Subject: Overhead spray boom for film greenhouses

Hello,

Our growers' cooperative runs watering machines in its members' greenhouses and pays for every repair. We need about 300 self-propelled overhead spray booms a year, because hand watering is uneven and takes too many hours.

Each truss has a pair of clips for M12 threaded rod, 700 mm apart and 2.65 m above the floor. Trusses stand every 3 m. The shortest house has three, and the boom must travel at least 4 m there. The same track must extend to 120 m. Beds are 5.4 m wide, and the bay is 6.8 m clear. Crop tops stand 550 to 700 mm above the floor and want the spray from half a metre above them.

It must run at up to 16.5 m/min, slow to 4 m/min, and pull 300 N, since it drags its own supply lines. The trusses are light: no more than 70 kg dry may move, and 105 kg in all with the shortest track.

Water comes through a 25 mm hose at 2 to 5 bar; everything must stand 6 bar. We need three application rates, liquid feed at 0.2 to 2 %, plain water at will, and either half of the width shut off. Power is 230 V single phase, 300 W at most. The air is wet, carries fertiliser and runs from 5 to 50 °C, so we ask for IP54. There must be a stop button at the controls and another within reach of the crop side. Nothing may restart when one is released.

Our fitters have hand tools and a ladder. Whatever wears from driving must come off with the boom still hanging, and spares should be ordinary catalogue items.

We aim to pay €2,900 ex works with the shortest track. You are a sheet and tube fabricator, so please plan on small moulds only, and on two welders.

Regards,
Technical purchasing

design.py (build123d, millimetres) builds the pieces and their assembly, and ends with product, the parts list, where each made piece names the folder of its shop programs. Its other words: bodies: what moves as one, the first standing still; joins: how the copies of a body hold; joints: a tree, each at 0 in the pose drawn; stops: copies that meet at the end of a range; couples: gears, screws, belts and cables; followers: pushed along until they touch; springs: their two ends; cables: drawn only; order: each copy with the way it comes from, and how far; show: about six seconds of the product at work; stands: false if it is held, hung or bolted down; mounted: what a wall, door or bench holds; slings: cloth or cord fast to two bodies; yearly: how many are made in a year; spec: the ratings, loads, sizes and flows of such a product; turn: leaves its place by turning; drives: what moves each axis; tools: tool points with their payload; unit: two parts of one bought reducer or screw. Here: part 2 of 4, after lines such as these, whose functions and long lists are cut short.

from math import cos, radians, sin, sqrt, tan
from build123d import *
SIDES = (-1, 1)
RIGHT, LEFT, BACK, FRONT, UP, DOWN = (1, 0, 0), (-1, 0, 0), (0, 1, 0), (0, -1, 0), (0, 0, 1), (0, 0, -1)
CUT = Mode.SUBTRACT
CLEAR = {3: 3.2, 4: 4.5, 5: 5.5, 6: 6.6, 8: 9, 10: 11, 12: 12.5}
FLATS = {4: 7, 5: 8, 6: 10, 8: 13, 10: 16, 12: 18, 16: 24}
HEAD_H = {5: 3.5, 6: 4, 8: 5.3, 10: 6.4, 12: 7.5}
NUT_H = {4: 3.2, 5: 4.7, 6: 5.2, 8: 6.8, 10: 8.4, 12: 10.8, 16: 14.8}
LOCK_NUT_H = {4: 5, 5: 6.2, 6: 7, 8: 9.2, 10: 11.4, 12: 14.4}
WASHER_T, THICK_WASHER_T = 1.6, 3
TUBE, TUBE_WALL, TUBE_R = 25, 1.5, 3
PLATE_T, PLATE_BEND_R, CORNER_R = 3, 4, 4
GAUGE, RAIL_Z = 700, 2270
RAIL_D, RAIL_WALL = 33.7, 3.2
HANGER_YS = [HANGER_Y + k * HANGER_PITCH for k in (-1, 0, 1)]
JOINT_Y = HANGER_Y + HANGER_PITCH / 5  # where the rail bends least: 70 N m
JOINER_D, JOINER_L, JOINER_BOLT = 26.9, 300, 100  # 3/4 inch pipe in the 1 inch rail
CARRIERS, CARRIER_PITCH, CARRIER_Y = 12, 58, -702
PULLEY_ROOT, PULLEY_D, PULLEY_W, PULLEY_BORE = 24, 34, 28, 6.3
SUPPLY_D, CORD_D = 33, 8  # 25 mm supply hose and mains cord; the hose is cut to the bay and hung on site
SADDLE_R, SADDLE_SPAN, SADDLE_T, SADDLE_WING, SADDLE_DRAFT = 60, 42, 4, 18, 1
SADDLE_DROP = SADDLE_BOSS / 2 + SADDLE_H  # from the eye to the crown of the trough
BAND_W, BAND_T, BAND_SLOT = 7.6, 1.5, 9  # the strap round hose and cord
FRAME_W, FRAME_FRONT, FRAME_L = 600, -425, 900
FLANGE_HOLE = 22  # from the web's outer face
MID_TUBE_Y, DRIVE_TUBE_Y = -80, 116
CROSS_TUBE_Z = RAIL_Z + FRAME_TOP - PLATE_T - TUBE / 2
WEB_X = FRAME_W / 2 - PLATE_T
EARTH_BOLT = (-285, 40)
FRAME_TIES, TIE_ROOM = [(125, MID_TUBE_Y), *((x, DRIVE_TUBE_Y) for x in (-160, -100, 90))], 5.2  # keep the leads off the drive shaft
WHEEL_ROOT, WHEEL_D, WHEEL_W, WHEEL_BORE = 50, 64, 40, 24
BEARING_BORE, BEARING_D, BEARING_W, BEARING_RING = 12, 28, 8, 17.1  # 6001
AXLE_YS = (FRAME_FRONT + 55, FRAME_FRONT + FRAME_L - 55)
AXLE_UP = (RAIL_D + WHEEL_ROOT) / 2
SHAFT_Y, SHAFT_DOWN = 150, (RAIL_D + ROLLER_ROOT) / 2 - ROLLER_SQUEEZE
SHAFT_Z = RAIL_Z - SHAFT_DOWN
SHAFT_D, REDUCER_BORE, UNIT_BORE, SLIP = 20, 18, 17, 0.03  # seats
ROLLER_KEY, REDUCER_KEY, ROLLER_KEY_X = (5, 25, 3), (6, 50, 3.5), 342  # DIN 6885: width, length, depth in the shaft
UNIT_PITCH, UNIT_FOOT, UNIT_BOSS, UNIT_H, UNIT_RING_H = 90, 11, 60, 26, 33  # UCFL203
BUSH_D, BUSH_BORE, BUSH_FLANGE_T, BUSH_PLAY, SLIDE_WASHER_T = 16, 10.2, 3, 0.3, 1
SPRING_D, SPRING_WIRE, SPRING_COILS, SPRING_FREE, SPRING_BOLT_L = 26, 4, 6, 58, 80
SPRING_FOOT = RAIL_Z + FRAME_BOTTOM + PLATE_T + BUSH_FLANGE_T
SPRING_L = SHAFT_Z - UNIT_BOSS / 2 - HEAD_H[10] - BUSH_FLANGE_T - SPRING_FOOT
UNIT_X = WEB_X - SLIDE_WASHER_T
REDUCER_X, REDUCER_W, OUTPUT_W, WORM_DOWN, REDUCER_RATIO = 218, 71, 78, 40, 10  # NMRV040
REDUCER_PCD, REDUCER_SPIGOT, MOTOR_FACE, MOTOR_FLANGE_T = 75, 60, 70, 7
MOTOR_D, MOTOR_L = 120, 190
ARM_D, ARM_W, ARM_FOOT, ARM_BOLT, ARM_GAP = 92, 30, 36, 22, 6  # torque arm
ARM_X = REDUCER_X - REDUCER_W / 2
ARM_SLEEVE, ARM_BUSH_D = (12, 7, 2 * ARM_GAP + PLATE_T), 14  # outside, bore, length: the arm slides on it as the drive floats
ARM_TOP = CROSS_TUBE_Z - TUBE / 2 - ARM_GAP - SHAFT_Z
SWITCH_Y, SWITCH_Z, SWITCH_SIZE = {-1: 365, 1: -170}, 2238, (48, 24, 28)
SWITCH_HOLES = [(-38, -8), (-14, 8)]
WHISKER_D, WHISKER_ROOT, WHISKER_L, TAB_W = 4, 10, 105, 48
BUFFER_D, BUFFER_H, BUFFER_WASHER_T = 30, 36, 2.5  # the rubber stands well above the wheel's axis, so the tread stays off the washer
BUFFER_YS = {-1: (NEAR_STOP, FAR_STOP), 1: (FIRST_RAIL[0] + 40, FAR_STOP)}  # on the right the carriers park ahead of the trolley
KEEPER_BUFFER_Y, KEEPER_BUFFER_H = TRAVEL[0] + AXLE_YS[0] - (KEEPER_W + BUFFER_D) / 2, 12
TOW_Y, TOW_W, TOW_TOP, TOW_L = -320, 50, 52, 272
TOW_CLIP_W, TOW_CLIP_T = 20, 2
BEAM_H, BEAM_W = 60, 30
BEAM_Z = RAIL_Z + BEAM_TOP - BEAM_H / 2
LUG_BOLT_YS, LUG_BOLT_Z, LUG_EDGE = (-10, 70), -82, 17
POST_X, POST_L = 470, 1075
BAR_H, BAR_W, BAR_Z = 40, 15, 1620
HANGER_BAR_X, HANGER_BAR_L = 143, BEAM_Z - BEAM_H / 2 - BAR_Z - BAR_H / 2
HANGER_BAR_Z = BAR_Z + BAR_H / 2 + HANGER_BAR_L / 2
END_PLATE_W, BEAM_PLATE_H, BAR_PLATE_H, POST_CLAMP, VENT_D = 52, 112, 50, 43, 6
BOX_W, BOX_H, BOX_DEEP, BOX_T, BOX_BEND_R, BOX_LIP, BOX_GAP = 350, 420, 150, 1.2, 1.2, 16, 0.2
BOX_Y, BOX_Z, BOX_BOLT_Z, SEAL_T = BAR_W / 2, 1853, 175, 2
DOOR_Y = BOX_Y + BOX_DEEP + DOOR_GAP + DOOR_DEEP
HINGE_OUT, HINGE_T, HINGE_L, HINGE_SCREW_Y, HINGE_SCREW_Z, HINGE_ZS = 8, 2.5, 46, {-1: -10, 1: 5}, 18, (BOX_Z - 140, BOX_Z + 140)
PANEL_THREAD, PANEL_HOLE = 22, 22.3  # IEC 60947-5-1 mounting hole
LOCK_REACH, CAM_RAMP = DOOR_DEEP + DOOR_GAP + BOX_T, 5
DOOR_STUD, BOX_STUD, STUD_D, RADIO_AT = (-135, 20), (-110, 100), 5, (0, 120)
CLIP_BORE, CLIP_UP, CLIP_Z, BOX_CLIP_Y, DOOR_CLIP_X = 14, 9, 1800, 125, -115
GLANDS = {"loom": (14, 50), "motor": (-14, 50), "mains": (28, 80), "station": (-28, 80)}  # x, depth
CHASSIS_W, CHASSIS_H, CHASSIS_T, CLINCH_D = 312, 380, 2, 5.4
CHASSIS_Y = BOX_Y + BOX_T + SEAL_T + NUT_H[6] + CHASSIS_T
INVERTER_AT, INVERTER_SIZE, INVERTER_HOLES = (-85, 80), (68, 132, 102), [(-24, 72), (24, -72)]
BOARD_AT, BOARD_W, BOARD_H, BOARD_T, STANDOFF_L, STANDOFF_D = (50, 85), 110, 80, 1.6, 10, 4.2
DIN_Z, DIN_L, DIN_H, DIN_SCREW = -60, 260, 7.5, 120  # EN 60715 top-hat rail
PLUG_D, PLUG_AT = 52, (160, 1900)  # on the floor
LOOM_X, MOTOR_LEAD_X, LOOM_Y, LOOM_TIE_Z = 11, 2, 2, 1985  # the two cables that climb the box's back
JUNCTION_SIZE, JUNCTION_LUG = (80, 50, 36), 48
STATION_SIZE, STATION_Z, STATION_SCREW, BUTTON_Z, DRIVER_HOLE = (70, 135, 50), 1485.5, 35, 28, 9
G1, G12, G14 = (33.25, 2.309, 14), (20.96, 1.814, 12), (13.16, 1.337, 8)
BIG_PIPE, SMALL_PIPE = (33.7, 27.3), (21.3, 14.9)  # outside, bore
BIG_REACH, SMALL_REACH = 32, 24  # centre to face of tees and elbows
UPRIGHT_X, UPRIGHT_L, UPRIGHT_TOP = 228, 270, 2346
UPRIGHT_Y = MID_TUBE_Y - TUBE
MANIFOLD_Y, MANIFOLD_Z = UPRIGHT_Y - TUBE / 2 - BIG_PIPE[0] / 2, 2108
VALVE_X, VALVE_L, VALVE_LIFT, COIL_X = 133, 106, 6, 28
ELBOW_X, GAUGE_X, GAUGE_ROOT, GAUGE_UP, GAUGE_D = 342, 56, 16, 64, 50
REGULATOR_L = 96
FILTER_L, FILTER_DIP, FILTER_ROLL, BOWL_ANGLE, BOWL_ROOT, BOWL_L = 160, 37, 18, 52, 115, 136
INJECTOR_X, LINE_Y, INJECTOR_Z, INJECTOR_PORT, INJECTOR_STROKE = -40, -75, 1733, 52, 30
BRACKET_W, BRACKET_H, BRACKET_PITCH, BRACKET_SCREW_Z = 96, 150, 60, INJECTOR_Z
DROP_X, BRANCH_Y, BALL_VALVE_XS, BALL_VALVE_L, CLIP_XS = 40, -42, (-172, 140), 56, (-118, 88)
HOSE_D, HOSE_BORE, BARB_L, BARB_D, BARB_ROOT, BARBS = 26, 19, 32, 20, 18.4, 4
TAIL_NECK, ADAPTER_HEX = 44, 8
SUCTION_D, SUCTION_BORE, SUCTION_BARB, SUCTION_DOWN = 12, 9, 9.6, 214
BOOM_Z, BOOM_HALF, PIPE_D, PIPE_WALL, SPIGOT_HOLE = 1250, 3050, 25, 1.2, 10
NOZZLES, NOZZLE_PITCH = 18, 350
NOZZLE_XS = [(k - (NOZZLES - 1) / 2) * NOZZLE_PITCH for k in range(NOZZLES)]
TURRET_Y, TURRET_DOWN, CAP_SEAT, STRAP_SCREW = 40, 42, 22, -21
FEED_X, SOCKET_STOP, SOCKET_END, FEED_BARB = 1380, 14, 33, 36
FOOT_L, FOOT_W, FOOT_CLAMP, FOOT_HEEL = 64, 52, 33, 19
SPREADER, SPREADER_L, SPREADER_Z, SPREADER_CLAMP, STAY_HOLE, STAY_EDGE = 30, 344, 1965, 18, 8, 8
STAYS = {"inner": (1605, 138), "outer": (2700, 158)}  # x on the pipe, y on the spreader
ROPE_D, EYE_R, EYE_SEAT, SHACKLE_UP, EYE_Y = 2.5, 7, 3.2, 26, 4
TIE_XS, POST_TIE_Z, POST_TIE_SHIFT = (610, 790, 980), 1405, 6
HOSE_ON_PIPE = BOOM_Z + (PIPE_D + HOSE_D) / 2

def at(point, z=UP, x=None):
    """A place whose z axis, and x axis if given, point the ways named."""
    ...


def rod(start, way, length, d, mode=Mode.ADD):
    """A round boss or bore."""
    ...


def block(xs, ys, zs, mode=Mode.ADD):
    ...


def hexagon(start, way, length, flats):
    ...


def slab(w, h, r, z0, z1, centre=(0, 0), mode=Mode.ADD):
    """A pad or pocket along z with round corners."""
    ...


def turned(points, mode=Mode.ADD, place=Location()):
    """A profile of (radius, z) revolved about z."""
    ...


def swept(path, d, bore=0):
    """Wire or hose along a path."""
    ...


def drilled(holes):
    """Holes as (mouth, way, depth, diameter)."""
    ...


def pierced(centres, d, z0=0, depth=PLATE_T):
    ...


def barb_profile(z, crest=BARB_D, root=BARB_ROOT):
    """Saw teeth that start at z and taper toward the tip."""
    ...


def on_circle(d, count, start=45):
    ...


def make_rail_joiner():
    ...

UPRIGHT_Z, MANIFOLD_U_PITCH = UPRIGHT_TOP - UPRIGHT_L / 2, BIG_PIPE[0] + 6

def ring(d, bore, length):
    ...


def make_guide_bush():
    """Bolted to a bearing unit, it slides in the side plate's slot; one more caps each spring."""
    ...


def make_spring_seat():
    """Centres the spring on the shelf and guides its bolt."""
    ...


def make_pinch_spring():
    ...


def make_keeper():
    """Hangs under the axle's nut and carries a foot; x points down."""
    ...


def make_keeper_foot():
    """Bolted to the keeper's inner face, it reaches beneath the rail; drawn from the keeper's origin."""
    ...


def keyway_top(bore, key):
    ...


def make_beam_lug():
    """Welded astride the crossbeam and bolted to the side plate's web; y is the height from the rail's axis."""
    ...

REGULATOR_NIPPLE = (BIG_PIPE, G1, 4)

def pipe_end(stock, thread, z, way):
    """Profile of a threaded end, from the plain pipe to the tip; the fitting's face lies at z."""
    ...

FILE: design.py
def make_hose_tail():
    """G1/2 at one end, barbs for 19 mm hose at the other."""
    outside, bore = SMALL_PIPE
    with BuildPart() as part:
        turned([(bore / 2, -G12[2]), *reversed(pipe_end(SMALL_PIPE, G12, 0, -1)), (outside / 2, TAIL_NECK), (BARB_ROOT / 2, TAIL_NECK),
                *barb_profile(TAIL_NECK + 2), (bore / 2, TAIL_NECK + 2 + BARB_L)])
    return part.part


# ---------------------------------------------------------------- bought: fasteners

def make_bolt(d, length):
    with BuildPart() as part:
        hexagon((0, 0, 0), UP, HEAD_H[d], FLATS[d])
        rod((0, 0, 0), DOWN, length, d)
    return part.part


def make_pan_screw(d, length):
    head, high = {2.9: (5.6, 2.4), 3: (5.6, 2.4), 4: (8, 3.1), 4.2: (8, 3.1)}[d]
    with BuildPart() as part:
        rod((0, 0, 0), UP, high, head)
        fillet(part.edges().sort_by(Axis.Z)[-1], high / 2)
        rod((0, 0, 0), DOWN, length, d)
    return part.part


def make_nut(d, locking=False):
    with BuildPart() as part:
        hexagon((0, 0, 0), UP, NUT_H[d], FLATS[d])
        if locking:
            rod((0, 0, 0), UP, LOCK_NUT_H[d], 0.9 * FLATS[d])
        Hole(d / 2)
    return part.part


def make_ring_nut(d):
    with BuildPart() as part:
        hexagon((0, 0, 0), UP, 5, d + 5)
        Hole(d / 2)
    return part.part


def make_clinch_nut():
    with BuildPart() as part:
        turned([(2, -0.9), (CLINCH_D / 2, -0.9), (CLINCH_D / 2, 0), (3.95, 0), (3.95, 2), (2, 2)])
    return part.part


def make_set_screw(d, length):
    with BuildPart() as part:
        rod((0, 0, 0), DOWN, length, d)
    return part.part


def make_stud(d, length):
    with BuildPart() as part:
        rod((0, 0, 0), UP, length, d)
    return part.part


# U-bolts: thread, inside width, inside length, square or round
TUBE_U, MANIFOLD_U, PIPE_U = (6, TUBE, 62, True), (6, BIG_PIPE[0], 70, False), (6, PIPE_D, 40, False)
SPREADER_U = (6, TUBE, 40, True)


def make_u_bolt(d, width, length, square):
    leg = (width + d) / 2
    with BuildPart() as part:
        with BuildLine(Plane.XZ) as path:
            if square:
                FilletPolyline((-leg, length), (-leg, -d / 2), (leg, -d / 2), (leg, length), radius=TUBE_R + d / 2)
            else:
                Line((-leg, length), (-leg, width / 2))
                ThreePointArc((-leg, width / 2), (0, -d / 2), (leg, width / 2))
                Line((leg, width / 2), (leg, length))
        swept(path.wire(), d)
    return part.part


def make_key(width, length, depth):
    with BuildPart() as part:
        with BuildSketch(Plane.XY.offset(-depth)):
            SlotOverall(length, width)
        extrude(amount=width)
    return part.part


def make_rail_plug():
    bore = RAIL_D - 2 * RAIL_WALL + 0.08  # over its ribs, as fitted
    with BuildPart() as part:
        turned([(0, 0), (bore / 2 - 2, 0), (bore / 2 - 2, -12), (bore / 2 - 1, -12), (bore / 2, -10), (bore / 2, 0), (RAIL_D / 2, 0), (RAIL_D / 2, 2), (RAIL_D / 2 - 2, 4), (0, 4)])
    return part.part


def make_tube_plug():
    with BuildPart() as part:
        slab(TUBE, TUBE, TUBE_R, 0, 3)
        slab(TUBE - 2 * TUBE_WALL, TUBE - 2 * TUBE_WALL, TUBE_R - TUBE_WALL, -6.5, 0)
        slab(TUBE - 7, TUBE - 7, 1, -6.5, 0, mode=CUT)
    return part.part


# ---------------------------------------------------------------- bought: drive

def make_bearing_housing():
    bolts = [(s * UNIT_PITCH / 2, 0) for s in SIDES]
    with BuildPart() as part:
        with BuildSketch() as foot:
            Polygon((-74, 0), (0, -32.5), (74, 0), (0, 32.5), align=None)
            fillet(foot.vertices().filter_by_position(Axis.Y, -1, 1), 12)
            fillet(foot.vertices().filter_by_position(Axis.X, -1, 1), UNIT_BOSS / 2 - 1)
        extrude(amount=UNIT_FOOT)
        rod((0, 0, 0), UP, UNIT_H, UNIT_BOSS)
        Hole(14.6)
        pierced(bolts, 12, 0, UNIT_FOOT)
    return part.part


COLLAR_Z = UNIT_RING_H - 3.5


def make_bearing_insert():
    with BuildPart() as part:
        rod((0, 0, 0), UP, UNIT_RING_H, 29.1)
        Hole(UNIT_BORE / 2)
        rod((0, 0, COLLAR_Z), LEFT, 15, 5, CUT)
    return part.part


def make_reducer_housing():
    """z is the output axis, x points to the motor."""
    half, worm = REDUCER_W / 2, (0, -WORM_DOWN, 0)
    with BuildPart() as part:
        slab(100, 121, 10, 4 - half, half - 4, (0, -10.5))
        rod((0, 0, -half), UP, REDUCER_W, 87)
        rod((0, 0, -half - 2.5), UP, REDUCER_W + 5, REDUCER_SPIGOT)
        rod(worm, RIGHT, MOTOR_FACE, 52)
        drilled([((MOTOR_FACE, y - WORM_DOWN, z), LEFT, 28, 16) for y, z in on_circle(REDUCER_PCD, 4)])  # room for the motor's screws
        rod((MOTOR_FACE, -WORM_DOWN, 0), LEFT, MOTOR_FLANGE_T, 90)
        for z in (-18, -6, 6, 18):  # cooling flutes
            block((-38, 38), (46, 50), (z - 3, z + 3), CUT)
            block((-50, -46), (-20, 38), (z - 3, z + 3), CUT)
        rod((0, 0, -12), UP, 24, 70, CUT)
        Hole(15.05)
        rod((-42, -WORM_DOWN, 0), RIGHT, MOTOR_FACE + 36, 20.1, CUT)
        rod(worm, RIGHT, MOTOR_FACE, 16, CUT)
        rod((MOTOR_FACE, -WORM_DOWN, 0), LEFT, 3, REDUCER_SPIGOT + 0.05, CUT)
        drilled([((MOTOR_FACE, y - WORM_DOWN, z), LEFT, MOTOR_FLANGE_T, CLEAR[5]) for y, z in on_circle(REDUCER_PCD, 4)])
        pierced(on_circle(REDUCER_PCD, 4), 6, -half, 11)
    return part.part


def make_worm_wheel():
    with BuildPart() as part:
        Cylinder(15, OUTPUT_W)
        Cylinder(29.9, 23.8)
        Hole(REDUCER_BORE / 2)
        block((-REDUCER_KEY[0] / 2, REDUCER_KEY[0] / 2), (0, keyway_top(REDUCER_BORE, REDUCER_KEY)), (-OUTPUT_W, OUTPUT_W), CUT)
    return part.part


def make_worm():
    """z = 0 at the motor's face; the bore takes the IEC 63 shaft and key."""
    with BuildPart() as part:
        rod((0, 0, -6.1), DOWN, MOTOR_FACE + 35.8, 20)
        rod((0, 0, 0), DOWN, 25, 11, CUT)
        block((-2, 2), (0, 7.3), (-25, 0), CUT)
    return part.part


def make_motor_stator():
    """IEC 63 B14 face, finned frame, fan cowl and a terminal box on the underside."""
    with BuildPart() as part:
        turned([(0, -2.5), (REDUCER_SPIGOT / 2, -2.5), (REDUCER_SPIGOT / 2, 0), (45, 0), (45, 8), (53, 14), (53, 135), (MOTOR_D / 2, 135),
                (MOTOR_D / 2, MOTOR_L - 10), (MOTOR_D / 2 - 10, MOTOR_L), (0, MOTOR_L)])
        with Locations((0, 0, 76)):
            with PolarLocations(MOTOR_D / 2 - 4.2, 20, 9):
                Box(8, 2.5, 118)
        with Locations((0, -69, 55)):
            Box(70, 50, 70)
        fillet(part.edges().group_by(Axis.Y)[0], 4)
        rod((35, -74, 55), RIGHT, 18, 20)
        rod((-35, -74, 55), LEFT, 18, 20)
        rod((0, 0, 30), UP, 80, 52.6, CUT)
        rod((0, 0, -3), UP, 150, 12.1, CUT)
        rod((0, 0, 145), UP, 34, 96, CUT)
        with Locations((0, 0, MOTOR_L - 6)):
            with PolarLocations(26, 10):
                Box(22, 5, 14, mode=CUT)
        pierced(on_circle(REDUCER_PCD, 4), 5, 0, 10)
    return part.part


def make_motor_rotor():
    with BuildPart() as part:
        rod((0, 0, -23), UP, 20, 11)
        block((-2, 2), (0, 7), (-21, -6))
        rod((0, 0, -3), UP, 173, 12)
        rod((0, 0, 30.1), UP, 79.8, 52)
        rod((0, 0, 150), UP, 3, 88)
        with Locations((0, 0, 162)):
            with PolarLocations(24, 6):
                Box(38, 2, 18)
    return part.part


def make_arm_bush():
    """Its flange lies on the arm's foot, and its barb snaps out beneath."""
    r, bore = ARM_BUSH_D / 2, ARM_SLEEVE[0] / 2 + 0.15
    with BuildPart() as part:
        turned([(bore, 1), (bore, -PLATE_T - 1.5), (r - 0.3, -PLATE_T - 1.5), (r + 0.4, -PLATE_T), (r, -PLATE_T), (r, 0), (r + 2, 0), (r + 2, 1)])
        block((0, 2 * r), (-1.3, 1.3), (-2 * PLATE_T, 1), CUT)
    return part.part


def make_end_switch():
    """x points along the whisker; z = 0 is the middle of the case."""
    length, thick, high = SWITCH_SIZE
    with BuildPart() as part:
        slab(length, high, 3, -thick / 2, thick / 2, (-length / 2, 0))
        rod((0, 0, 0), RIGHT, 12, 14)
        with Locations((WHISKER_ROOT, 0, 0)):
            Sphere(4.05, mode=CUT)
        rod((-length, 0, 0), LEFT, 8, 13)
        pierced(SWITCH_HOLES, CLEAR[4], -thick / 2, thick)
    return part.part


def make_switch_whisker():
    with BuildPart() as part:
        with Locations((WHISKER_ROOT, 0, 0)):
            Sphere(4)
        rod((WHISKER_ROOT, 0, 0), RIGHT, WHISKER_L - WHISKER_ROOT, WHISKER_D)
    return part.part


# ---------------------------------------------------------------- bought: water

def banded_ends(ways, reach, thread):
    """The female ends of a cast fitting."""
    for way in ways:
        rod(Vector(way) * reach, -Vector(way), 6, thread[0] + 9)
        rod(Vector(way) * reach, -Vector(way), thread[2], thread[0], CUT)


TEE_PORTS, ELBOW_PORTS = (LEFT, RIGHT, UP), (LEFT, DOWN)


def make_tee(reach, thread):
    body, bore = thread[0] + 6, thread[0] - 5
    with BuildPart() as part:
        rod((-reach, 0, 0), RIGHT, 2 * reach, body)
        rod((0, 0, 0), UP, reach, body - 1)
        rod((-reach, 0, 0), RIGHT, 2 * reach, bore, CUT)
        rod((0, 0, 0), UP, reach, bore - 1, CUT)
        banded_ends(TEE_PORTS, reach, thread)
    return part.part


def make_elbow():
    turn = BIG_REACH - 10
    with BuildPart() as part:
        with BuildLine(Plane.XZ) as path:
            FilletPolyline((-BIG_REACH, 0), (0, 0), (0, -BIG_REACH), radius=turn)
        swept(path.wire(), G1[0] + 6, G1[0] - 7)
        banded_ends(ELBOW_PORTS, BIG_REACH, G1)
    return part.part


def make_hose_adapter():
    with BuildPart() as part:
        rod((0, 0, 0), DOWN, G1[2] - 1, G1[0])
        hexagon((0, 0, 0), UP, ADAPTER_HEX, 36)
        turned([(0, ADAPTER_HEX), *barb_profile(ADAPTER_HEX), (0, ADAPTER_HEX + BARB_L)])
        Hole(7.5)
    return part.part


def make_regulator():
    """Water enters at z = 0."""
    with BuildPart() as part:
        turned([(0, 0), (21, 0), (21, 22), (29, 30), (29, REGULATOR_L - 30), (21, REGULATOR_L - 22), (21, REGULATOR_L), (0, REGULATOR_L)])
        Hole(8)
        for z, way in ((0, UP), (REGULATOR_L, DOWN)):
            rod((0, 0, z), way, G1[2], G1[0], CUT)
    return part.part


def make_inlet_barb():
    """G1 socket and barbs for the 25 mm supply hose."""
    with BuildPart() as part:
        hexagon((0, 0, 0), UP, 18, 38)
        turned([(0, 18), (18, 18), (12, 26), *barb_profile(32, 26, 24), (0, 32 + BARB_L)])
        Hole(10)
        rod((0, 0, 0), UP, G1[2], G1[0], CUT)
    return part.part


BOWL = Location((0, 0, BOWL_ROOT), (0, 180 - BOWL_ANGLE, 0))


def make_filter_body():
    with BuildPart() as part:
        turned([(0, 0), (G1[0] / 2, 0), (G1[0] / 2, 17), (20, 17), (22, 26), (22, FILTER_L - 26), (20, FILTER_L - 17), (G1[0] / 2, FILTER_L - 17),
                (G1[0] / 2, FILTER_L), (0, FILTER_L)])
        turned([(0, 0), (20, 0), (20, 70), (0, 70)], place=BOWL)
        Hole(12)
        turned([(0, 0), (11, 0), (11, 34), (16, 34), (16, 70), (0, 70)], CUT, BOWL)
    return part.part


def make_filter_bowl():
    with BuildPart() as part:
        turned([(20, 58), (24, 58), (24, 76), (22, 78), (21, BOWL_L - 6), (16, BOWL_L), (0, BOWL_L), (0, BOWL_L - 4), (16, BOWL_L - 4), (17, 70), (20, 70)])
        with Locations((0, 0, 67)):
            with PolarLocations(24, 10):
                Box(3, 3, 16)
    return part.part


BONNET_SCREWS = on_circle(66, 6, 30)


def make_valve_body():
    """Water enters at -x, rises round the seat and leaves down its middle."""
    half = VALVE_L / 2
    with BuildPart() as part:
        rod((-half, 0, 0), RIGHT, VALVE_L, 43)
        turned([(0, -28), (26, -28), (32, -22), (32, 24), (0, 24)])
        for x, y in BONNET_SCREWS:
            rod((x, y, 4), UP, 20, 11)
        pierced(BONNET_SCREWS, 3.4, 10, 14)
        rod((0, 0, -22), UP, 46, 54, CUT)
        rod((0, 0, -22), UP, 42, 30)
        rod((0, 0, 0), RIGHT, 30, 27)
        rod((0, 0, -12), UP, 32, 23, CUT)
        rod((0, 0, 0), RIGHT, half, 21, CUT)
        rod((-half, 0, 0), RIGHT, half - 20, 26, CUT)
        for s in SIDES:
            rod((s * half, 0, 0), (-s, 0, 0), G1[2], G1[0], CUT)
    return part.part


def make_valve_bonnet():
    with BuildPart() as part:
        turned([(0, 24), (32, 24), (32, 35), (24, 46), (8, 50), (5, 50), (5, 62), (0, 62)])
        for x, y in BONNET_SCREWS:
            rod((x, y, 24), UP, 8, 11)
            rod((x, y, 32), UP, 14, 9, CUT)
        pierced(BONNET_SCREWS, CLEAR[4], 24, 8)
        rod((COIL_X, 0, 33), UP, 29, 19)
        rod((COIL_X, 0, 62), DOWN, 10, 12, CUT)
        turned([(0, 24), (27, 24), (27, 26 + VALVE_LIFT), (8, 26 + VALVE_LIFT), (8, 46), (0, 46)], CUT)
    return part.part


def make_valve_diaphragm():
    with BuildPart() as part:
        turned([(0, 20), (16, 20), (16, 23), (26.95, 23), (26.95, 26), (5, 26), (5, 34), (0, 34)])
    return part.part


def make_valve_coil():
    with BuildPart() as part:
        rod((COIL_X, 0, 62), UP, 42, 25)
        fillet(part.edges().filter_by(GeomType.CIRCLE), 3)
        rod((COIL_X, 0, 62), DOWN, 9, 12)
    return part.part


def make_gauge_case():
    """The dial faces +z; the stem points to -y."""
    with BuildPart() as part:
        Cylinder(GAUGE_D / 2, 26)
        fillet(part.edges().filter_by(GeomType.CIRCLE), 1.5)
        rod((0, -GAUGE_UP, 0), BACK, GAUGE_UP - 20, G14[0])
        hexagon((0, -50, 0), BACK, 14, 17)
        rod((0, 0, 6), UP, 7, GAUGE_D - 7, CUT)
        for z, thick in ((6, 1), (10, 1.5)):  # seats of dial and window
            rod((0, 0, z), UP, thick, GAUGE_D - 5, CUT)
        rod((0, 0, 6), UP, 3, 2)
        rod((0, -GAUGE_UP, 0), BACK, 30, 3, CUT)
    return part.part


def make_gauge_dial():
    with BuildPart() as part:
        rod((0, 0, 6), UP, 1, GAUGE_D - 5)
        Hole(1)
        with Locations((0, 0, 7)):
            with PolarLocations(18, 11, -45, 297):
                Box(5, 0.8, 0.8, mode=CUT)
    return part.part


def make_gauge_pointer():
    with BuildPart() as part:
        with BuildSketch(Plane.XY.offset(7)):
            Circle(2.5)
            Rectangle(17, 1.2, rotation=225, align=(Align.MIN, Align.CENTER))
        extrude(amount=1.5)
        rod((0, 0, 7), UP, 2, 2, CUT)
    return part.part


INJECTOR_PAD = -BAR_W / 2 - PLATE_T - LINE_Y


def make_injector_body():
    with BuildPart() as part:
        turned([(0, -20), (44, -20), (49, -12), (49, 52), (0, 52)])
        rod((-INJECTOR_PORT, 0, 0), RIGHT, 2 * INJECTOR_PORT, 30)
        block((-38, 38), (20, INJECTOR_PAD), (-10, 10))
        block((-28, 28), (-50, -30), (4, 44))  # label panel
        rod((0, 0, -14), UP, 66, 86, CUT)
        Hole(8)
        rod((-INJECTOR_PORT, 0, 0), RIGHT, 2 * INJECTOR_PORT, G12[0], CUT)
        drilled([((s * BRACKET_PITCH / 2, INJECTOR_PAD, 0), FRONT, 15, 6) for s in SIDES])
    return part.part


def make_injector_bell():
    with BuildPart() as part:
        turned([(40, 52), (54, 52), (54, 68), (57, 70), (57, 78), (49, 82), (44, 152), (41, 162), (35, 168), (0, 168), (0, 162), (34, 162), (40, 145)])
        with BuildSketch(Plane.XZ, mode=Mode.PRIVATE) as rib:
            Polygon((47, 80), (52.5, 80), (46, 150), (42, 154), align=None)
        for k in range(20):
            extrude(rib.sketch.rotate(Axis.Z, 9 + k * 18), 2, both=True)
    return part.part


def make_injector_cap():
    with BuildPart() as part:
        with BuildSketch(Plane.XZ):
            with BuildLine():
                Polyline((8, 190), (0, 190), (0, 168), (35, 168))
                RadiusArc((8, 190), (35, 168), 32)
            make_face()
        revolve(axis=Axis.Z)
    return part.part


def make_injector_stem():
    with BuildPart() as part:
        turned([(8, -20), (42, -20), (40, -32), (30, -44), (19, -51), (17, -60), (17, -95), (13, -95), (13, -168), (9, -168), (9, -195),
                (SUCTION_BARB / 2, -195), (SUCTION_BARB / 2, -SUCTION_DOWN - 14), (3, -SUCTION_DOWN - 14), (3, -130), (8, -130)])
    return part.part


def make_injector_adjuster():
    with BuildPart() as part:
        turned([(13, -95), (17, -95), (18.5, -98), (18.5, -162), (20.5, -164), (20.5, -168), (13, -168)])
        with Locations((0, 0, -130)):
            with PolarLocations(18.5, 12):
                Box(1.6, 2.5, 56)
    return part.part


def make_injector_nut():
    with BuildPart() as part:
        turned([(9, -168), (13, -168), (13, -188), (10, -195), (9, -195)])
        with Locations((0, 0, -179)):
            with PolarLocations(13, 8):
                Box(2, 3, 16)
    return part.part


def make_injector_union():
    with BuildPart() as part:
        hexagon((-INJECTOR_PORT, 0, 0), LEFT, 11, 30)
        rod((-INJECTOR_PORT, 0, 0), LEFT, 11, SMALL_PIPE[0] + 0.4, CUT)
    return part.part


def make_injector_piston():
    """Motor piston, rod and dosing plunger"""
    with BuildPart() as part:
        turned([(0, -130), (7.95, -130), (7.95, -112), (4, -112), (4, 108), (36, 108), (36, 70), (39.95, 70), (39.95, 145 - INJECTOR_STROKE), (0, 145 - INJECTOR_STROKE)])
    return part.part


def make_strainer():
    with BuildPart() as part:
        turned([(3, -14), (SUCTION_BARB / 2, -14), (SUCTION_BARB / 2, 0), (9, 0), (12, 12), (12, 58), (0, 58), (0, 55), (9, 55), (9, 14), (3, 4)])
        with Locations((0, 0, 35)):
            with PolarLocations(10.5, 8):
                Box(5, 1.5, 32, mode=CUT)
    return part.part


def ball_chamber(half):
    """Bore, ball seat and stem neck of a ball valve along x."""
    rod((-13, 0, 0), RIGHT, 26, 33)
    rod((0, 0, 0), UP, 26, 16)
    rod((-half, 0, 0), RIGHT, 2 * half, 14, CUT)
    Sphere(11.55, mode=CUT)
    rod((0, 0, 0), UP, 26, 8.1, CUT)


def make_ball_valve_body():
    half = BALL_VALVE_L / 2
    with BuildPart() as part:
        hexagon((-half, 0, 0), RIGHT, BALL_VALVE_L, 26)
        ball_chamber(half)
        for s in SIDES:
            rod((s * half, 0, 0), (-s, 0, 0), G12[2], G12[0], CUT)
    return part.part


def press_sockets(sides=SIDES):
    """Sockets for 25 mm pipe along x, each with its O-ring bead."""
    for s in sides:
        rod((s * (SOCKET_END - 1), 0, 0), (-s, 0, 0), 6, PIPE_D + 9)
        rod((s * SOCKET_END, 0, 0), (-s, 0, 0), SOCKET_END - SOCKET_STOP, PIPE_D, CUT)


def make_middle_valve_body():
    with BuildPart() as part:
        rod((-SOCKET_END, 0, 0), RIGHT, 2 * SOCKET_END, PIPE_D + 4)
        ball_chamber(SOCKET_END)
        press_sockets()
    return part.part


def make_valve_ball():
    """Ball, stem and lever; open when the lever lies along the pipe."""
    with BuildPart() as part:
        Sphere(11.5)
        rod((0, 0, 0), UP, 33, 8)
        rod((-12, 0, 0), RIGHT, 24, 14, CUT)
        with BuildSketch(Plane.XZ):
            Polygon((-9, 26.1), (18, 26.1), (28, 34), (42, 34), (42, 36), (27, 36), (17, 28), (-9, 28), align=None)
        extrude(amount=7, both=True)
        hexagon((0, 0, 28), UP, 4, 12)
    return part.part


def make_lever_grip(length):
    with BuildPart() as part:
        slab(length, 19, 5, 32, 38, (36 + length / 2, 0))
        block((30, 42), (-6.97, 6.97), (34.02, 35.98), CUT)
    return part.part


def make_feed_tee():
    with BuildPart() as part:
        rod((-SOCKET_END, 0, 0), RIGHT, 2 * SOCKET_END, PIPE_D + 4)
        turned([(0, 0), (12, 0), (12, FEED_BARB), *barb_profile(FEED_BARB), (0, FEED_BARB + BARB_L)])
        hexagon((0, 0, FEED_BARB - 10), UP, 8, 27)
        rod((-SOCKET_END, 0, 0), RIGHT, 2 * SOCKET_END, PIPE_D - 3, CUT)
        rod((0, 0, 0), UP, FEED_BARB + BARB_L, 15, CUT)
        press_sockets()
    return part.part


def make_end_cap():
    with BuildPart() as part:
        rod((SOCKET_STOP - 3, 0, 0), RIGHT, SOCKET_END - SOCKET_STOP + 3, PIPE_D + 4)
        hexagon((SOCKET_STOP - 3, 0, 0), LEFT, 7, 17)  # flushing plug
        press_sockets((1,))
    return part.part


def make_pipe_clip():
    """A split ring for the half-inch pipe on a tapped stand-off along z; drawn without its slit and screw"""
    reach = -BAR_W / 2 - BRANCH_Y
    with BuildPart() as part:
        rod((-7, 0, 0), RIGHT, 14, SMALL_PIPE[0] + 5)
        rod((0, 0, 0), UP, reach, 12)
        rod((-7, 0, 0), RIGHT, 14, SMALL_PIPE[0], CUT)
        rod((0, 0, reach), DOWN, 18, 6, CUT)
    return part.part


def make_hose_clamp():
    with BuildPart() as part:
        Cylinder(HOSE_D / 2 + 0.7, 9)
        rod((-8, HOSE_D / 2 + 3.5, 0), RIGHT, 16, 8)
        hexagon((8, HOSE_D / 2 + 3.5, 0), RIGHT, 4, 7)
        Hole(HOSE_D / 2 - 0.2)
    return part.part


def arc_junction(a, a_way, b, b_way):
    """Where two tangent arcs meet that lead from a to b."""
    chord, both, turn = b - a, a_way + b_way, 2 * (1 - a_way.dot(b_way))
    reach = chord.dot(chord) / (chord.dot(both) + (chord.dot(both) ** 2 + turn * chord.dot(chord)) ** 0.5)
    return (a + b + (a_way - b_way) * reach) / 2


def make_hose(route, d=HOSE_D, bore=HOSE_BORE, straight=BARB_L + 4):
    """route: start, its way, the points between, end, and the way back into the hose from there. The start is the origin."""
    start, way, between, end, back = route
    way, back, tip = Vector(way), Vector(back).normalized(), Vector(end) - Vector(start)
    points = [way * straight, *(Vector(p) - Vector(start) for p in between), tip + back * straight]
    ways = [way, *(((b - a) / (b - a).length ** 2 + (c - b) / (c - b).length ** 2).normalized() for a, b, c in zip(points, points[1:], points[2:])), -back]
    with BuildPart() as part:
        with BuildLine() as path:
            Line((0, 0, 0), points[0])
            for a, a_way, b, b_way in zip(points, ways, points[1:], ways[1:]):
                middle = arc_junction(a, a_way, b, b_way)
                TangentArc(middle, b, tangent=TangentArc(a, middle, tangent=a_way) % 1)
            Line(points[-1], tip)
        swept(path.wire(), d, bore)
    return part.part


def make_pipe_tie():
    apart = HOSE_ON_PIPE - BOOM_Z
    with BuildPart() as part:
        with BuildSketch():
            with Locations((0, apart / 2)):
                SlotCenterToCenter(apart, PIPE_D + 2.6, rotation=90)
                SlotCenterToCenter(apart, PIPE_D, rotation=90, mode=CUT)
            with Locations((PIPE_D / 2 + 3, apart / 2)):
                Rectangle(5, 6)
        extrude(amount=2.4, both=True)
    return part.part


def make_post_tie():
    half, low = TUBE / 2, -TUBE / 2 - HOSE_D
    with BuildPart() as part:
        with BuildSketch() as loop:
            Polygon((half, half), (-half, half), (-half, -half), (POST_TIE_SHIFT - half - 2, low), (POST_TIE_SHIFT + half + 2, low), align=None)
            fillet(loop.vertices().group_by(Axis.Y)[0], 12)
            inside = loop.face()
            offset(amount=1.3)
            add(inside, mode=CUT)
        extrude(amount=2.4, both=True)
    return part.part


def make_frame_tie():
    half = TUBE / 2
    with BuildPart() as part:
        with BuildSketch() as loop:
            Polygon((half, half), (-half, half), (-half, -half), (-6, -half - TIE_ROOM), (6, -half - TIE_ROOM), (half, -half), align=None)
            inside = loop.face()
            offset(amount=1.3)
            add(inside, mode=CUT)
        extrude(amount=2.4, both=True)
    return part.part


def make_loom_tie():
    with BuildPart() as part:
        with BuildSketch():
            SlotCenterToCenter(LOOM_X - MOTOR_LEAD_X, CORD_D + 2.6)
            with Locations((0, -CORD_D / 2 - 3)):
                Rectangle(6, 5)
            SlotCenterToCenter(LOOM_X - MOTOR_LEAD_X, CORD_D, mode=CUT)
        extrude(amount=2.4, both=True)
    return part.part


def make_saddle_strap():
    """Through the saddle's slots, at the size of hose and cord: it keeps each loop its length."""
    under = sqrt((SADDLE_R - SADDLE_T) ** 2 - (BAND_W / 2) ** 2) - SADDLE_R - SADDLE_DROP
    with BuildPart() as part:
        with BuildSketch(Plane.YZ) as loop:
            with Locations((0, under)):
                Rectangle(SUPPLY_D, SADDLE_T + SUPPLY_D + CORD_D, align=(Align.CENTER, Align.MIN))
            fillet(loop.vertices().group_by(Axis.Y)[-1], SUPPLY_D / 2 - 1)
            inside = loop.face()
            offset(amount=BAND_T)
            with Locations((0, under - 3)):
                Rectangle(10, 6)
            add(inside, mode=CUT)
        extrude(amount=BAND_W / 2, both=True)
    return part.part


def make_tow_clip(bore):
    """A rubber-lined P-clip; its bolt hole is the origin."""
    r = bore / 2 + TOW_CLIP_T
    centre = (-TOW_CLIP_W / 2, -r - 10, r)
    with BuildPart() as part:
        rod(centre, RIGHT, TOW_CLIP_W, 2 * r)
        block((-TOW_CLIP_W / 2, TOW_CLIP_W / 2), (centre[1], 8), (0, TOW_CLIP_T))
        rod(centre, RIGHT, TOW_CLIP_W, bore - 1, CUT)
        pierced([(0, 0)], CLEAR[6])
    return part.part


def clamp_half(way):
    """Half of the nozzle body's pipe clamp, with its screw lug and hinge knuckle."""
    rod((-9, 0, 0), RIGHT, 18, PIPE_D + 8)
    block((-10, 10), (-20, 20), (way * 0.3, -way * 20), CUT)
    block((-7, 7), (STRAP_SCREW - 5, 0), (way * 0.3, way * (5 if way > 0 else 11)))
    block((-7, 7), (0, 22), (0, way * 6))


def make_nozzle_body():
    hub = (0, 0, -TURRET_DOWN)
    with BuildPart() as part:
        clamp_half(-1)
        rod((0, 0, 0), DOWN, TURRET_DOWN, 17)
        rod((-10, 0, 0), RIGHT, 20, PIPE_D, CUT)
        rod((0, 0, -9), DOWN, 6, SPIGOT_HOLE - 0.1)
        rod((0, -16, -TURRET_DOWN), BACK, TURRET_Y + 2, 32)
        rod(hub, BACK, TURRET_Y + 10, 16)
        rod(hub, LEFT, 26, 20)  # anti-drip valve and its cap
        rod((-22, 0, -TURRET_DOWN), LEFT, 14, 27)
        rod((-36, 0, -TURRET_DOWN), LEFT, 7, 14)
        rod((0, 0, 0), DOWN, TURRET_DOWN, 6, CUT)
        rod((0, -5, -TURRET_DOWN), BACK, TURRET_Y + 10, 8, CUT)
        rod((0, TURRET_Y, -TURRET_DOWN), DOWN, 9, 6, CUT)
        rod((0, STRAP_SCREW, 0), DOWN, 11, 4, CUT)
    return part.part


def make_nozzle_strap():
    with BuildPart() as part:
        clamp_half(1)
        rod((-10, 0, 0), RIGHT, 20, PIPE_D, CUT)
        rod((0, STRAP_SCREW, 0), UP, 6, CLEAR[4], CUT)
    return part.part


def make_nozzle_turret():
    """Turns about z; the working outlet points to +x."""
    with BuildPart() as part:
        Cylinder(16, 27.8)
        for x, y in on_circle(2, 3, 0):
            rod((0, 0, 0), (x, y, 0), CAP_SEAT + 8, 15)
            rod(((CAP_SEAT + 4) * x, (CAP_SEAT + 4) * y, -10), UP, 20, 4)  # bayonet pins
        for x, y in on_circle(2, 3, 0):
            rod((6 * x, 6 * y, 0), (x, y, 0), CAP_SEAT + 2, 6, CUT)
        rod((0, 0, -14), UP, 24.1, 16.1, CUT)
    return part.part


def make_nozzle_cap(orifice):
    """Quarter-turn cap with its 110 degree flat fan tip."""
    with BuildPart() as part:
        turned([(0, 0), (11, 0), (11, 13), (6, 15), (5, 20), (0, 20)])
        block((-15, 15), (-1.5, 1.5), (1, 12))
        turned([(0, 0), (7.5, 0), (7.5, 8), (3, 8), (3, 17), (orifice / 2, 17), (orifice / 2, 20), (0, 20)], CUT)
        block((-7, 7), (-1.2, 1.2), (18.5, 20), CUT)
        rod((0, -12, 4), BACK, 24, 4, CUT)
    return part.part


def make_stay_clamp():
    """A band that its shackle bolt draws shut; drawn without the slit"""
    with BuildPart() as part:
        rod((-7, 0, 0), RIGHT, 14, PIPE_D + 3)
        for s in SIDES:
            block((-6, 6), (s * 8, s * 10), (8, SHACKLE_UP + 6))
        rod((0, -13, SHACKLE_UP), BACK, 26, 5)
        for s in SIDES:
            hexagon((0, s * 10, SHACKLE_UP), (0, s, 0), 3.5, 8)
        rod((-7, 0, 0), RIGHT, 14, PIPE_D, CUT)
    return part.part


def stay_ends(kind, side=1, end=1):
    """Centres of a stay's two eyes."""
    x, y = STAYS[kind]
    top = Vector(side * (POST_X + TUBE / 2 + SPREADER - (STAY_EDGE - STAY_HOLE / 2) / 2), end * y, SPREADER_Z + PLATE_T / 2)
    low = Vector(side * x, end * EYE_Y, BOOM_Z + SHACKLE_UP)
    seat = (low - top).normalized() * EYE_SEAT
    return top + seat, low - seat


def make_stay(kind):
    """Wire rope with an eye at each end, a turnbuckle and two rope clips."""
    top, low = stay_ends(kind)
    length = (low - top).length
    with BuildPart() as part:
        with Locations(*(at((0, 0, z), BACK) for z in (0, length))):
            Torus(EYE_R, ROPE_D / 2)
        rod((0, 0, EYE_R + 2), UP, length - 2 * EYE_R - 4, ROPE_D)
        for z, way in ((EYE_R - 0.6, UP), (length - EYE_R + 0.6, DOWN)):
            rod((0, 0, z), way, 12, 4)
        hexagon((0, 0, 30), UP, 55, 6)
        for z in (130, length - 130):
            block((-5, 7), (-4, 4), (z - 4, z + 4))
    return part.part


# ---------------------------------------------------------------- bought: electrics

def make_gland():
    with BuildPart() as part:
        turned([(0, -8), (8, -8), (8, 0), (7.6, 0), (7.6, 5.5), (10.6, 5.5), (10.6, 19), (7.6, 25), (0, 25)])
        hexagon((0, 0, 0), UP, 3.5, 19)
        Hole(5)
    return part.part


def make_cable_clip():
    with BuildPart() as part:
        slab(22, 22, 2, 0, 1.5)
        rod((0, -4, CLIP_UP), BACK, 8, CLIP_BORE + 2)
        rod((0, -4, CLIP_UP), BACK, 8, CLIP_BORE, CUT)
    return part.part


def make_hinge_leaf(way):
    """The box's leaf (way -1) has the outer knuckles and the pin."""
    with BuildPart() as part:
        block((HINGE_OUT - HINGE_T, HINGE_OUT), (way, HINGE_SCREW_Y[way] + way * 4), (-HINGE_L / 2, HINGE_L / 2))
        for low, high in ((-13, -6), (6, 13)) if way < 0 else ((-6, 5.9),):
            rod((0, 0, low), UP, high - low, 8)
            block((0, HINGE_OUT), (way, way * 3.5), (low, high))
        rod((0, 0, -13), UP, 26, *((4, Mode.ADD) if way < 0 else (4.1, CUT)))
        drilled([((0, HINGE_SCREW_Y[way], s * HINGE_SCREW_Z), RIGHT, HINGE_OUT, 3.6) for s in SIDES])
    return part.part


def panel_device(front, depth):
    """A 22 mm panel device: its profile in front of the door, and its depth behind."""
    with BuildPart() as part:
        turned([(0, -depth), (10, -depth), (10, -10), (PANEL_THREAD / 2, -10), (PANEL_THREAD / 2, 0), (14.5, 0), *front])
    return part.part


MUSHROOM = [(14.5, 10), (9, 10), (9, 18), (20, 18), (20, 25), (14, 30), (0, 31)]


def make_stop_button():
    return panel_device(MUSHROOM, 42)


def make_station_stop_button():
    """On the jog station's far side"""
    with BuildPart() as part:
        turned([(0, 0), (14.5, 0), *MUSHROOM])
    return part.part


def make_push_button():
    return panel_device([(14.5, 10), (11.5, 11), (11.5, 13), (0, 13)], 42)


def make_speed_knob():
    return panel_device([(14.5, 6), (11, 7), (10, 24), (0, 24)], 36)


def make_lamp():
    return panel_device([(14.5, 6), (12, 12), (6, 15), (0, 15)], 36)


def make_radio_receiver():
    return panel_device([(24, 0), (24, 8), (18, 15), (0, 16)], 12)

def make_lock_body():
    with BuildPart() as part:
        turned([(6.05, -10), (PANEL_THREAD / 2, -10), (PANEL_THREAD / 2, 0), (14, 0), (12, 4), (6.05, 4)])
    return part.part


def make_lock_knob():
    with BuildPart() as part:
        rod((0, 0, -LOCK_REACH), UP, LOCK_REACH + 5, 12)
        rod((0, 0, 4.05), UP, 4, 20)
        slab(7, 38, 3, 8, 24)
        block((-4, 4), (-4, 4), (-LOCK_REACH - PLATE_T + 0.2, -LOCK_REACH))
        rod((0, 0, -LOCK_REACH - PLATE_T), UP, 11, 4, CUT)
    return part.part


def make_lock_cam():
    """Its edges are bent up into ramps, which draw the door onto its gasket."""
    with BuildPart() as part:
        slab(30, 18, 3, 0, PLATE_T, (6, 0))
        with BuildSketch(Plane.YZ.offset(18)):
            Polygon((0, 0), (4, 0), (22, CAM_RAMP), (22, CAM_RAMP + PLATE_T), (4, PLATE_T), (0, PLATE_T), align=None)
            mirror(about=Plane.YZ)
        extrude(amount=17)
        Cylinder(35, 20, mode=Mode.INTERSECT)
        block((-4.05, 4.05), (-4.05, 4.05), (0, PLATE_T), CUT)
    return part.part


def make_din_rail():
    with BuildPart() as part:
        with BuildSketch(Plane.YZ):
            Polygon((0, 0), (13.5, 0), (13.5, DIN_H - 1), (17.5, DIN_H - 1), (17.5, DIN_H), (12.5, DIN_H), (12.5, 1), (0, 1), align=None)
            mirror(about=Plane.YZ)
        extrude(amount=DIN_L / 2, both=True)
        pierced([(s * DIN_SCREW, 0) for s in SIDES], CLEAR[5])
    return part.part


def make_din_module(width, height, depth, poles, toggle=False):
    """A modular case whose foot hooks behind the rail's lips; z = 0 on the lips."""
    with BuildPart() as part:
        block((-width / 2, width / 2), (-height / 2, height / 2), (-4, depth - 18))
        block((-width / 2, width / 2), (-height / 4, height / 4), (0, depth))
        block((-width, width), (-17.5, 17.5), (-1, 0), CUT)
        block((-width, width), (-17, 17), (-4, -1), CUT)
        for s in SIDES:  # frees the two catches
            block((-width, width), (s * 19, s * 20.5), (-4, 10), CUT)
            block((-width, width), (s * 16.5, s * 17.5), (0, 10), CUT)
        pierced([((k - (poles - 1) / 2) * width / poles, s * height * 0.38) for k in range(poles) for s in SIDES], min(4.5, width / poles - 1), depth - 22, 4)
        if toggle:
            block((-width / 2 + 3, width / 2 - 3), (2, 9), (depth, depth + 8))
    return part.part


def make_inverter():
    w, h, deep = INVERTER_SIZE
    with BuildPart() as part:
        slab(w, h + 24, 3, 0, 3)
        slab(w, h, 3, 3, deep)
        for k in range(-3, 4):  # heat sink channels
            block((k * 8 - 2.5, k * 8 + 2.5), (-h / 2, h / 2), (5, 30), CUT)
        slab(44, 18, 2, deep - 1, deep, (0, 40), CUT)
        rod((0, 8, deep), UP, 8, 16)
        pierced([(-x, y) for x, y in INVERTER_HOLES], CLEAR[5])
    return part.part


def make_junction_box():
    w, h, deep = JUNCTION_SIZE
    with BuildPart() as part:
        slab(w, h, 5, 0, deep)
        slab(2 * JUNCTION_LUG + 14, 16, 5, 0, 3)
        pierced([(s * JUNCTION_LUG, 0) for s in SIDES], 4.8)
    return part.part


def make_jog_station():
    w, h, deep = STATION_SIZE
    with BuildPart() as part:
        slab(w, h, 5, 0, deep)
        fillet(part.edges().group_by(Axis.Z)[-1], 2)
        with BuildSketch(Plane.XY.offset(deep - 14)):  # the lid's seam
            RectangleRounded(w + 2, h + 2, 5)
            RectangleRounded(w - 1.6, h - 1.6, 4.2, mode=CUT)
        extrude(amount=0.8, mode=CUT)
        pierced([(0, s * STATION_SCREW) for s in SIDES], 4, 0, 12)
    return part.part


def make_mains_plug():
    """IEC 60309 16 A plug; its cord enters at z = 0."""
    with BuildPart() as part:
        turned([(0, 0), (9, 0), (13, 22), (22, 34), (PLUG_D / 2, 78), (PLUG_D / 2, 86), (21.7, 86), (21.7, 122), (18.5, 122), (18.5, 88), (0, 88)])
        for x, y in on_circle(17.5, 3):
            rod((x, y, 88), UP, 32, 5)
    return part.part


def make_jog_button():
    with BuildPart() as part:
        turned([(0, 0), (14.5, 0), (14.5, 8), (11.5, 9), (11.5, 11), (0, 11)])
    return part.part


# ---------------------------------------------------------------- places

def leg_nuts(u_bolts, size, grip):
    return [u * Pos(s * (size[0] + size[1]) / 2, 0, grip) for u in u_bolts for s in SIDES]


def in_holes(places, tube):
    return [place * at(mouth, way) for place in places for mouth, way, *_ in tube[-1]]


def facing(side, x, y, z):
    """Upright, with its x axis pointing away from the middle."""
    return at((side * x, y, z), UP, (side, 0, 0))


def outward(side, x, y, z, x_way=BACK):
    """With its z axis pointing away from the middle."""
    return at((side * x, y, z), (side, 0, 0), x_way)


def inward(side, x, y, z):
    return at((side * x, y, z), (-side, 0, 0), BACK)


HANGERS = [facing(s, GAUGE / 2, y, RAIL_Z) for s in SIDES for y in HANGER_YS]
JOINER_BOLTS = [inward(s, (GAUGE - RAIL_D) / 2, JOINT_Y + end * JOINER_BOLT, RAIL_Z) for s in SIDES for end in SIDES]
BUFFERS = [Pos(s * GAUGE / 2, y, RAIL_Z + RAIL_D / 2) for s in SIDES for y in BUFFER_YS[s]]
BUFFER_PIN = Pos(GAUGE / 2, KEEPER_BUFFER_Y, RAIL_Z - RAIL_D / 2 - KEEPER_BUFFER_H)
PIN_BOLT = inward(1, (GAUGE - RAIL_D) / 2, KEEPER_BUFFER_Y, RAIL_Z)
CARRIER_AT = [Pos(GAUGE / 2, CARRIER_Y - k * CARRIER_PITCH, RAIL_Z + (RAIL_D + PULLEY_ROOT) / 2) for k in range(CARRIERS)]
WHEELS = [outward(s, GAUGE / 2, y, RAIL_Z + AXLE_UP) for y in AXLE_YS for s in SIDES]
WHEEL_BEARINGS = [w * Pos(0, 0, z) for w in WHEELS for z in (-WHEEL_W / 2, WHEEL_W / 2 - BEARING_W)]
KEEPERS = [outward(s, FRAME_W / 2, y, RAIL_Z + AXLE_UP, DOWN) for y in AXLE_YS for s in SIDES]
SHAFT = at((0, SHAFT_Y, SHAFT_Z), RIGHT, BACK)
UNITS = [inward(s, UNIT_X, SHAFT_Y, SHAFT_Z) for s in SIDES]
UNIT_BOLTS = [u * Pos(s * UNIT_PITCH / 2, 0, 0) for u in UNITS for s in SIDES]
SPRINGS = [Pos(s * (FRAME_W / 2 - FLANGE_HOLE), SHAFT_Y, SPRING_FOOT) for s in SIDES]
SPRING_CAPS = [p * Pos(0, 0, SPRING_L) for p in SPRINGS]
TOW_ARM = outward(1, FRAME_W / 2, TOW_Y, RAIL_Z)
LUG_BOLTS = [outward(s, FRAME_W / 2, y, RAIL_Z + LUG_BOLT_Z) for s in SIDES for y in LUG_BOLT_YS]
ROLLERS = [outward(s, GAUGE / 2, SHAFT_Y, SHAFT_Z, UP) for s in SIDES]
MOTOR = at((REDUCER_X, SHAFT_Y + MOTOR_FACE, SHAFT_Z - WORM_DOWN), BACK, LEFT)
ARM_SEAT = Pos(ARM_X - ARM_BOLT, DRIVE_TUBE_Y, SHAFT_Z + ARM_TOP)
SWITCHES = [at((s * WEB_X, SWITCH_Y[s], SWITCH_Z), (0, -s, 0), (s, 0, 0)) for s in SIDES]
EARTH_AT = at((-WEB_X, EARTH_BOLT[0], RAIL_Z + EARTH_BOLT[1]), RIGHT)
LOWER_BAR_AT, HANGER_BARS = at((0, 0, BAR_Z), RIGHT, DOWN), [Pos(s * HANGER_BAR_X, 0, HANGER_BAR_Z) for s in SIDES]
UPRIGHTS = [Pos(s * UPRIGHT_X, UPRIGHT_Y, UPRIGHT_Z) for s in SIDES]
POST_US = [inward(s, POST_X + TUBE / 2, 0, z) for s in SIDES for z in (BEAM_Z + POST_CLAMP, BEAM_Z - POST_CLAMP, BAR_Z)]
UPRIGHT_US = [at((s * UPRIGHT_X, MID_TUBE_Y + TUBE / 2, CROSS_TUBE_Z), FRONT, UP) for s in SIDES]
MANIFOLD_US = [at((s * UPRIGHT_X, MANIFOLD_Y - BIG_PIPE[0] / 2, MANIFOLD_Z), BACK, UP) for s in SIDES]
SPREADER_US = [outward(s, POST_X - TUBE / 2, 0, SPREADER_Z + SPREADER_CLAMP) for s in SIDES]
PIPE_US = [at((s * (POST_X - FOOT_CLAMP), 0, BOOM_Z - PIPE_D / 2), UP, BACK) for s in SIDES]

BOX, DOOR, CHASSIS = (at((0, y, BOX_Z), FRONT, RIGHT) for y in (BOX_Y, DOOR_Y, CHASSIS_Y))
GLAND_AT = [BOX * at((x, -BOX_H / 2, -deep), FRONT) for x, deep in GLANDS.values()]
EARTH_STUDS = [BOX * at((BOX_STUD[0], -BOX_H / 2, -BOX_STUD[1]), BACK), DOOR * Pos(*DOOR_STUD)]
CABLE_CLIPS = [at((BOX_T - BOX_W / 2, BOX_CLIP_Y, CLIP_Z), RIGHT), DOOR * Pos(DOOR_CLIP_X, CLIP_Z - BOX_Z, BOX_T)]
JUNCTION = at((0, BEAM_W / 2, BEAM_Z), BACK, LEFT)
STATION = at((-POST_X - TUBE / 2, 0, STATION_Z), LEFT, FRONT)


def on_chassis(x, y, height=0):
    return CHASSIS * at((x, y, -height), DOWN, LEFT)


def on_door(point):
    return DOOR * at((*point, 0), DOWN)


BOARD = on_chassis(*BOARD_AT, STANDOFF_L - CHASSIS_T)
MANIFOLD_TEE = at((0, MANIFOLD_Y, MANIFOLD_Z), (0, -cos(radians(FILTER_DIP)), -sin(radians(FILTER_DIP))), RIGHT)
FILTER = MANIFOLD_TEE * Pos(0, 0, BIG_REACH - G1[2]) * Rot(0, 0, -90 - FILTER_ROLL)
INLET = FILTER * Pos(0, 0, FILTER_L - G1[2])
VALVES = [facing(s, VALVE_X, MANIFOLD_Y, MANIFOLD_Z) for s in SIDES]
DOSING_DROP, BYPASS_DROP = (at((s * ELBOW_X, MANIFOLD_Y, MANIFOLD_Z - BIG_REACH), DOWN) for s in SIDES)
REGULATOR = DOSING_DROP * Pos(0, 0, REGULATOR_NIPPLE[2])
ADAPTERS = [REGULATOR * Pos(0, 0, REGULATOR_L), BYPASS_DROP]
GAUGE_AT = at((GAUGE_X, MANIFOLD_Y, MANIFOLD_Z + GAUGE_ROOT + GAUGE_UP), FRONT, RIGHT)
INJECTOR = Pos(INJECTOR_X, LINE_Y, INJECTOR_Z)
BALL_VALVES = [at((x, BRANCH_Y, BAR_Z), FRONT, RIGHT) for x in BALL_VALVE_XS]
MIDDLE_VALVE = at((0, 0, BOOM_Z), FRONT, RIGHT)
TAILS = [at((INJECTOR_X - INJECTOR_PORT, LINE_Y, INJECTOR_Z), LEFT, FRONT), at((DROP_X + SMALL_REACH, LINE_Y, INJECTOR_Z), RIGHT),
         *(at((x + s * BALL_VALVE_L / 2, BRANCH_Y, BAR_Z), (s, 0, 0), (0, s, 0)) for s, x in zip(SIDES, BALL_VALVE_XS))]
HOSE_ENDS = ([a * Pos(0, 0, ADAPTER_HEX) for a in ADAPTERS] + [t * Pos(0, 0, TAIL_NECK) for t in TAILS]
             + [Pos(s * FEED_X, 0, BOOM_Z + FEED_BARB) for s in SIDES])
NOZZLE_AT = [Pos(x, 0, BOOM_Z) for x in NOZZLE_XS]
TURRETS = [n * at((0, TURRET_Y, -TURRET_DOWN), BACK, DOWN) for n in NOZZLE_AT]


def caps(station):
    return [t * Rot(0, 0, 120 * station) * at((CAP_SEAT, 0, 0), RIGHT, BACK) for t in TURRETS]


def stay_places(kind):
    ends = [stay_ends(kind, side, end) for side in SIDES for end in SIDES]
    return [at(top, (low - top).normalized(), tuple((low - top).cross(Vector(UP)).cross(low - top).normalized())) for top, low in ends]


def hose_route(first, last, between):
    a, b = HOSE_ENDS[first], HOSE_ENDS[last]
    return a.position, Plane(a).z_dir, between, b.position, Plane(b).z_dir


def along_pipe(side):
    """The tied stretch of a feed hose; it rises over one nozzle clamp."""
    return [(side * x, 0, HOSE_ON_PIPE + rise) for x, rise in ((TIE_XS[0], 0), (700, 0), (TIE_XS[1], 0), (2.5 * NOZZLE_PITCH, 4), (TIE_XS[2], 0))]


def at_post(side):
    return side * POST_X + POST_TIE_SHIFT, -(TUBE + HOSE_D) / 2, POST_TIE_Z


DOSING_HOSE = hose_route(0, 2, [(-322, -115, 1826), (-270, -92, 1764)])
BYPASS_HOSE = hose_route(1, 3, [(338, -130, 1900), (311, -115, 1816), (254, -92, 1760)])
LEFT_FEED = hose_route(4, 6, [(-367, -62, 1606), (-426, -40, 1561), (-455, -28, 1478), at_post(-1), (-482, -27, 1342), (-530, -14, 1293), *along_pipe(-1),
                              (-1090, 0, 1302), (-1171, 0, 1370), (-1230, 0, 1436), (-1292, 0, 1464), (-1354, 0, 1424)])
RIGHT_FEED = hose_route(5, 7, [(370, -62, 1605), (440, -42, 1566), (474, -28, 1492), at_post(1), (488, -27, 1342), (532, -14, 1295), *along_pipe(1),
                               (1064, 0, 1310), (1117, 0, 1378), (1177, 0, 1441), (1260, 0, 1468), (1337, 0, 1437), (1375, 0, 1368)])
SUCTION_END, SUCTION_BACK = (-160, -106, 1429), (10, 0, 3)
SUCTION = ((INJECTOR_X, LINE_Y, INJECTOR_Z - SUCTION_DOWN), DOWN,
           [(-56, -78, 1468), (-95, -82, 1436), (-151, -88, 1433), (-213, -98, 1476), (-238, -104, 1562), (-224, -104, 1654), (-180, -100, 1740),
            (-128, -62, 1790), (-86, -22, 1812), (-40, -9, 1812), (6, -24, 1802), (36, -64, 1778), (54, -98, 1735), (62, -104, 1670), (64, -106, 1600),
            (38, -106, 1513), (-49, -106, 1462)], SUCTION_END, SUCTION_BACK)

if __name__ == "__main__":
    nut = {d: make_nut(d) for d in (6, 8, 16)}
    lock_nut = {d: make_nut(d, True) for d in LOCK_NUT_H}
    bolt = {size: make_bolt(*size) for size in ((5, 16), (6, 12), (6, 16), (6, 20), (6, 30), (6, 35), (6, 50), (8, 16), (10, 20), (10, 35), (10, SPRING_BOLT_L), (12, 90))}
    screw = {size: make_pan_screw(*size) for size in ((2.9, 6.5), (4.2, 19), (3, 6), (4, 8), (4, 10), (4, 16), (4, 35), (4.2, 9.5))}
    u_bolt = {size: make_u_bolt(*size) for size in (TUBE_U, MANIFOLD_U, PIPE_U, SPREADER_U)}
    washer_8, slide_washer, buffer = ring(16, 8.4, WASHER_T), ring(SPRING_D, BUSH_D + 0.2, SLIDE_WASHER_T), ring(BUFFER_D, 12, BUFFER_H)
    guide_bush, spring_seat, pinch_spring, keeper, lug = make_guide_bush(), make_spring_seat(), make_pinch_spring(), make_keeper(), make_beam_lug()
    keeper_foot = make_keeper_foot()
    joiner, saddle_strap, hose_clip, push_button = make_rail_joiner(), make_saddle_strap(), make_tow_clip(SUPPLY_D), make_push_button()
    inner_ring, outer_ring = ring(BEARING_RING, BEARING_BORE, BEARING_W), ring(BEARING_D, BEARING_RING + 0.1, BEARING_W)
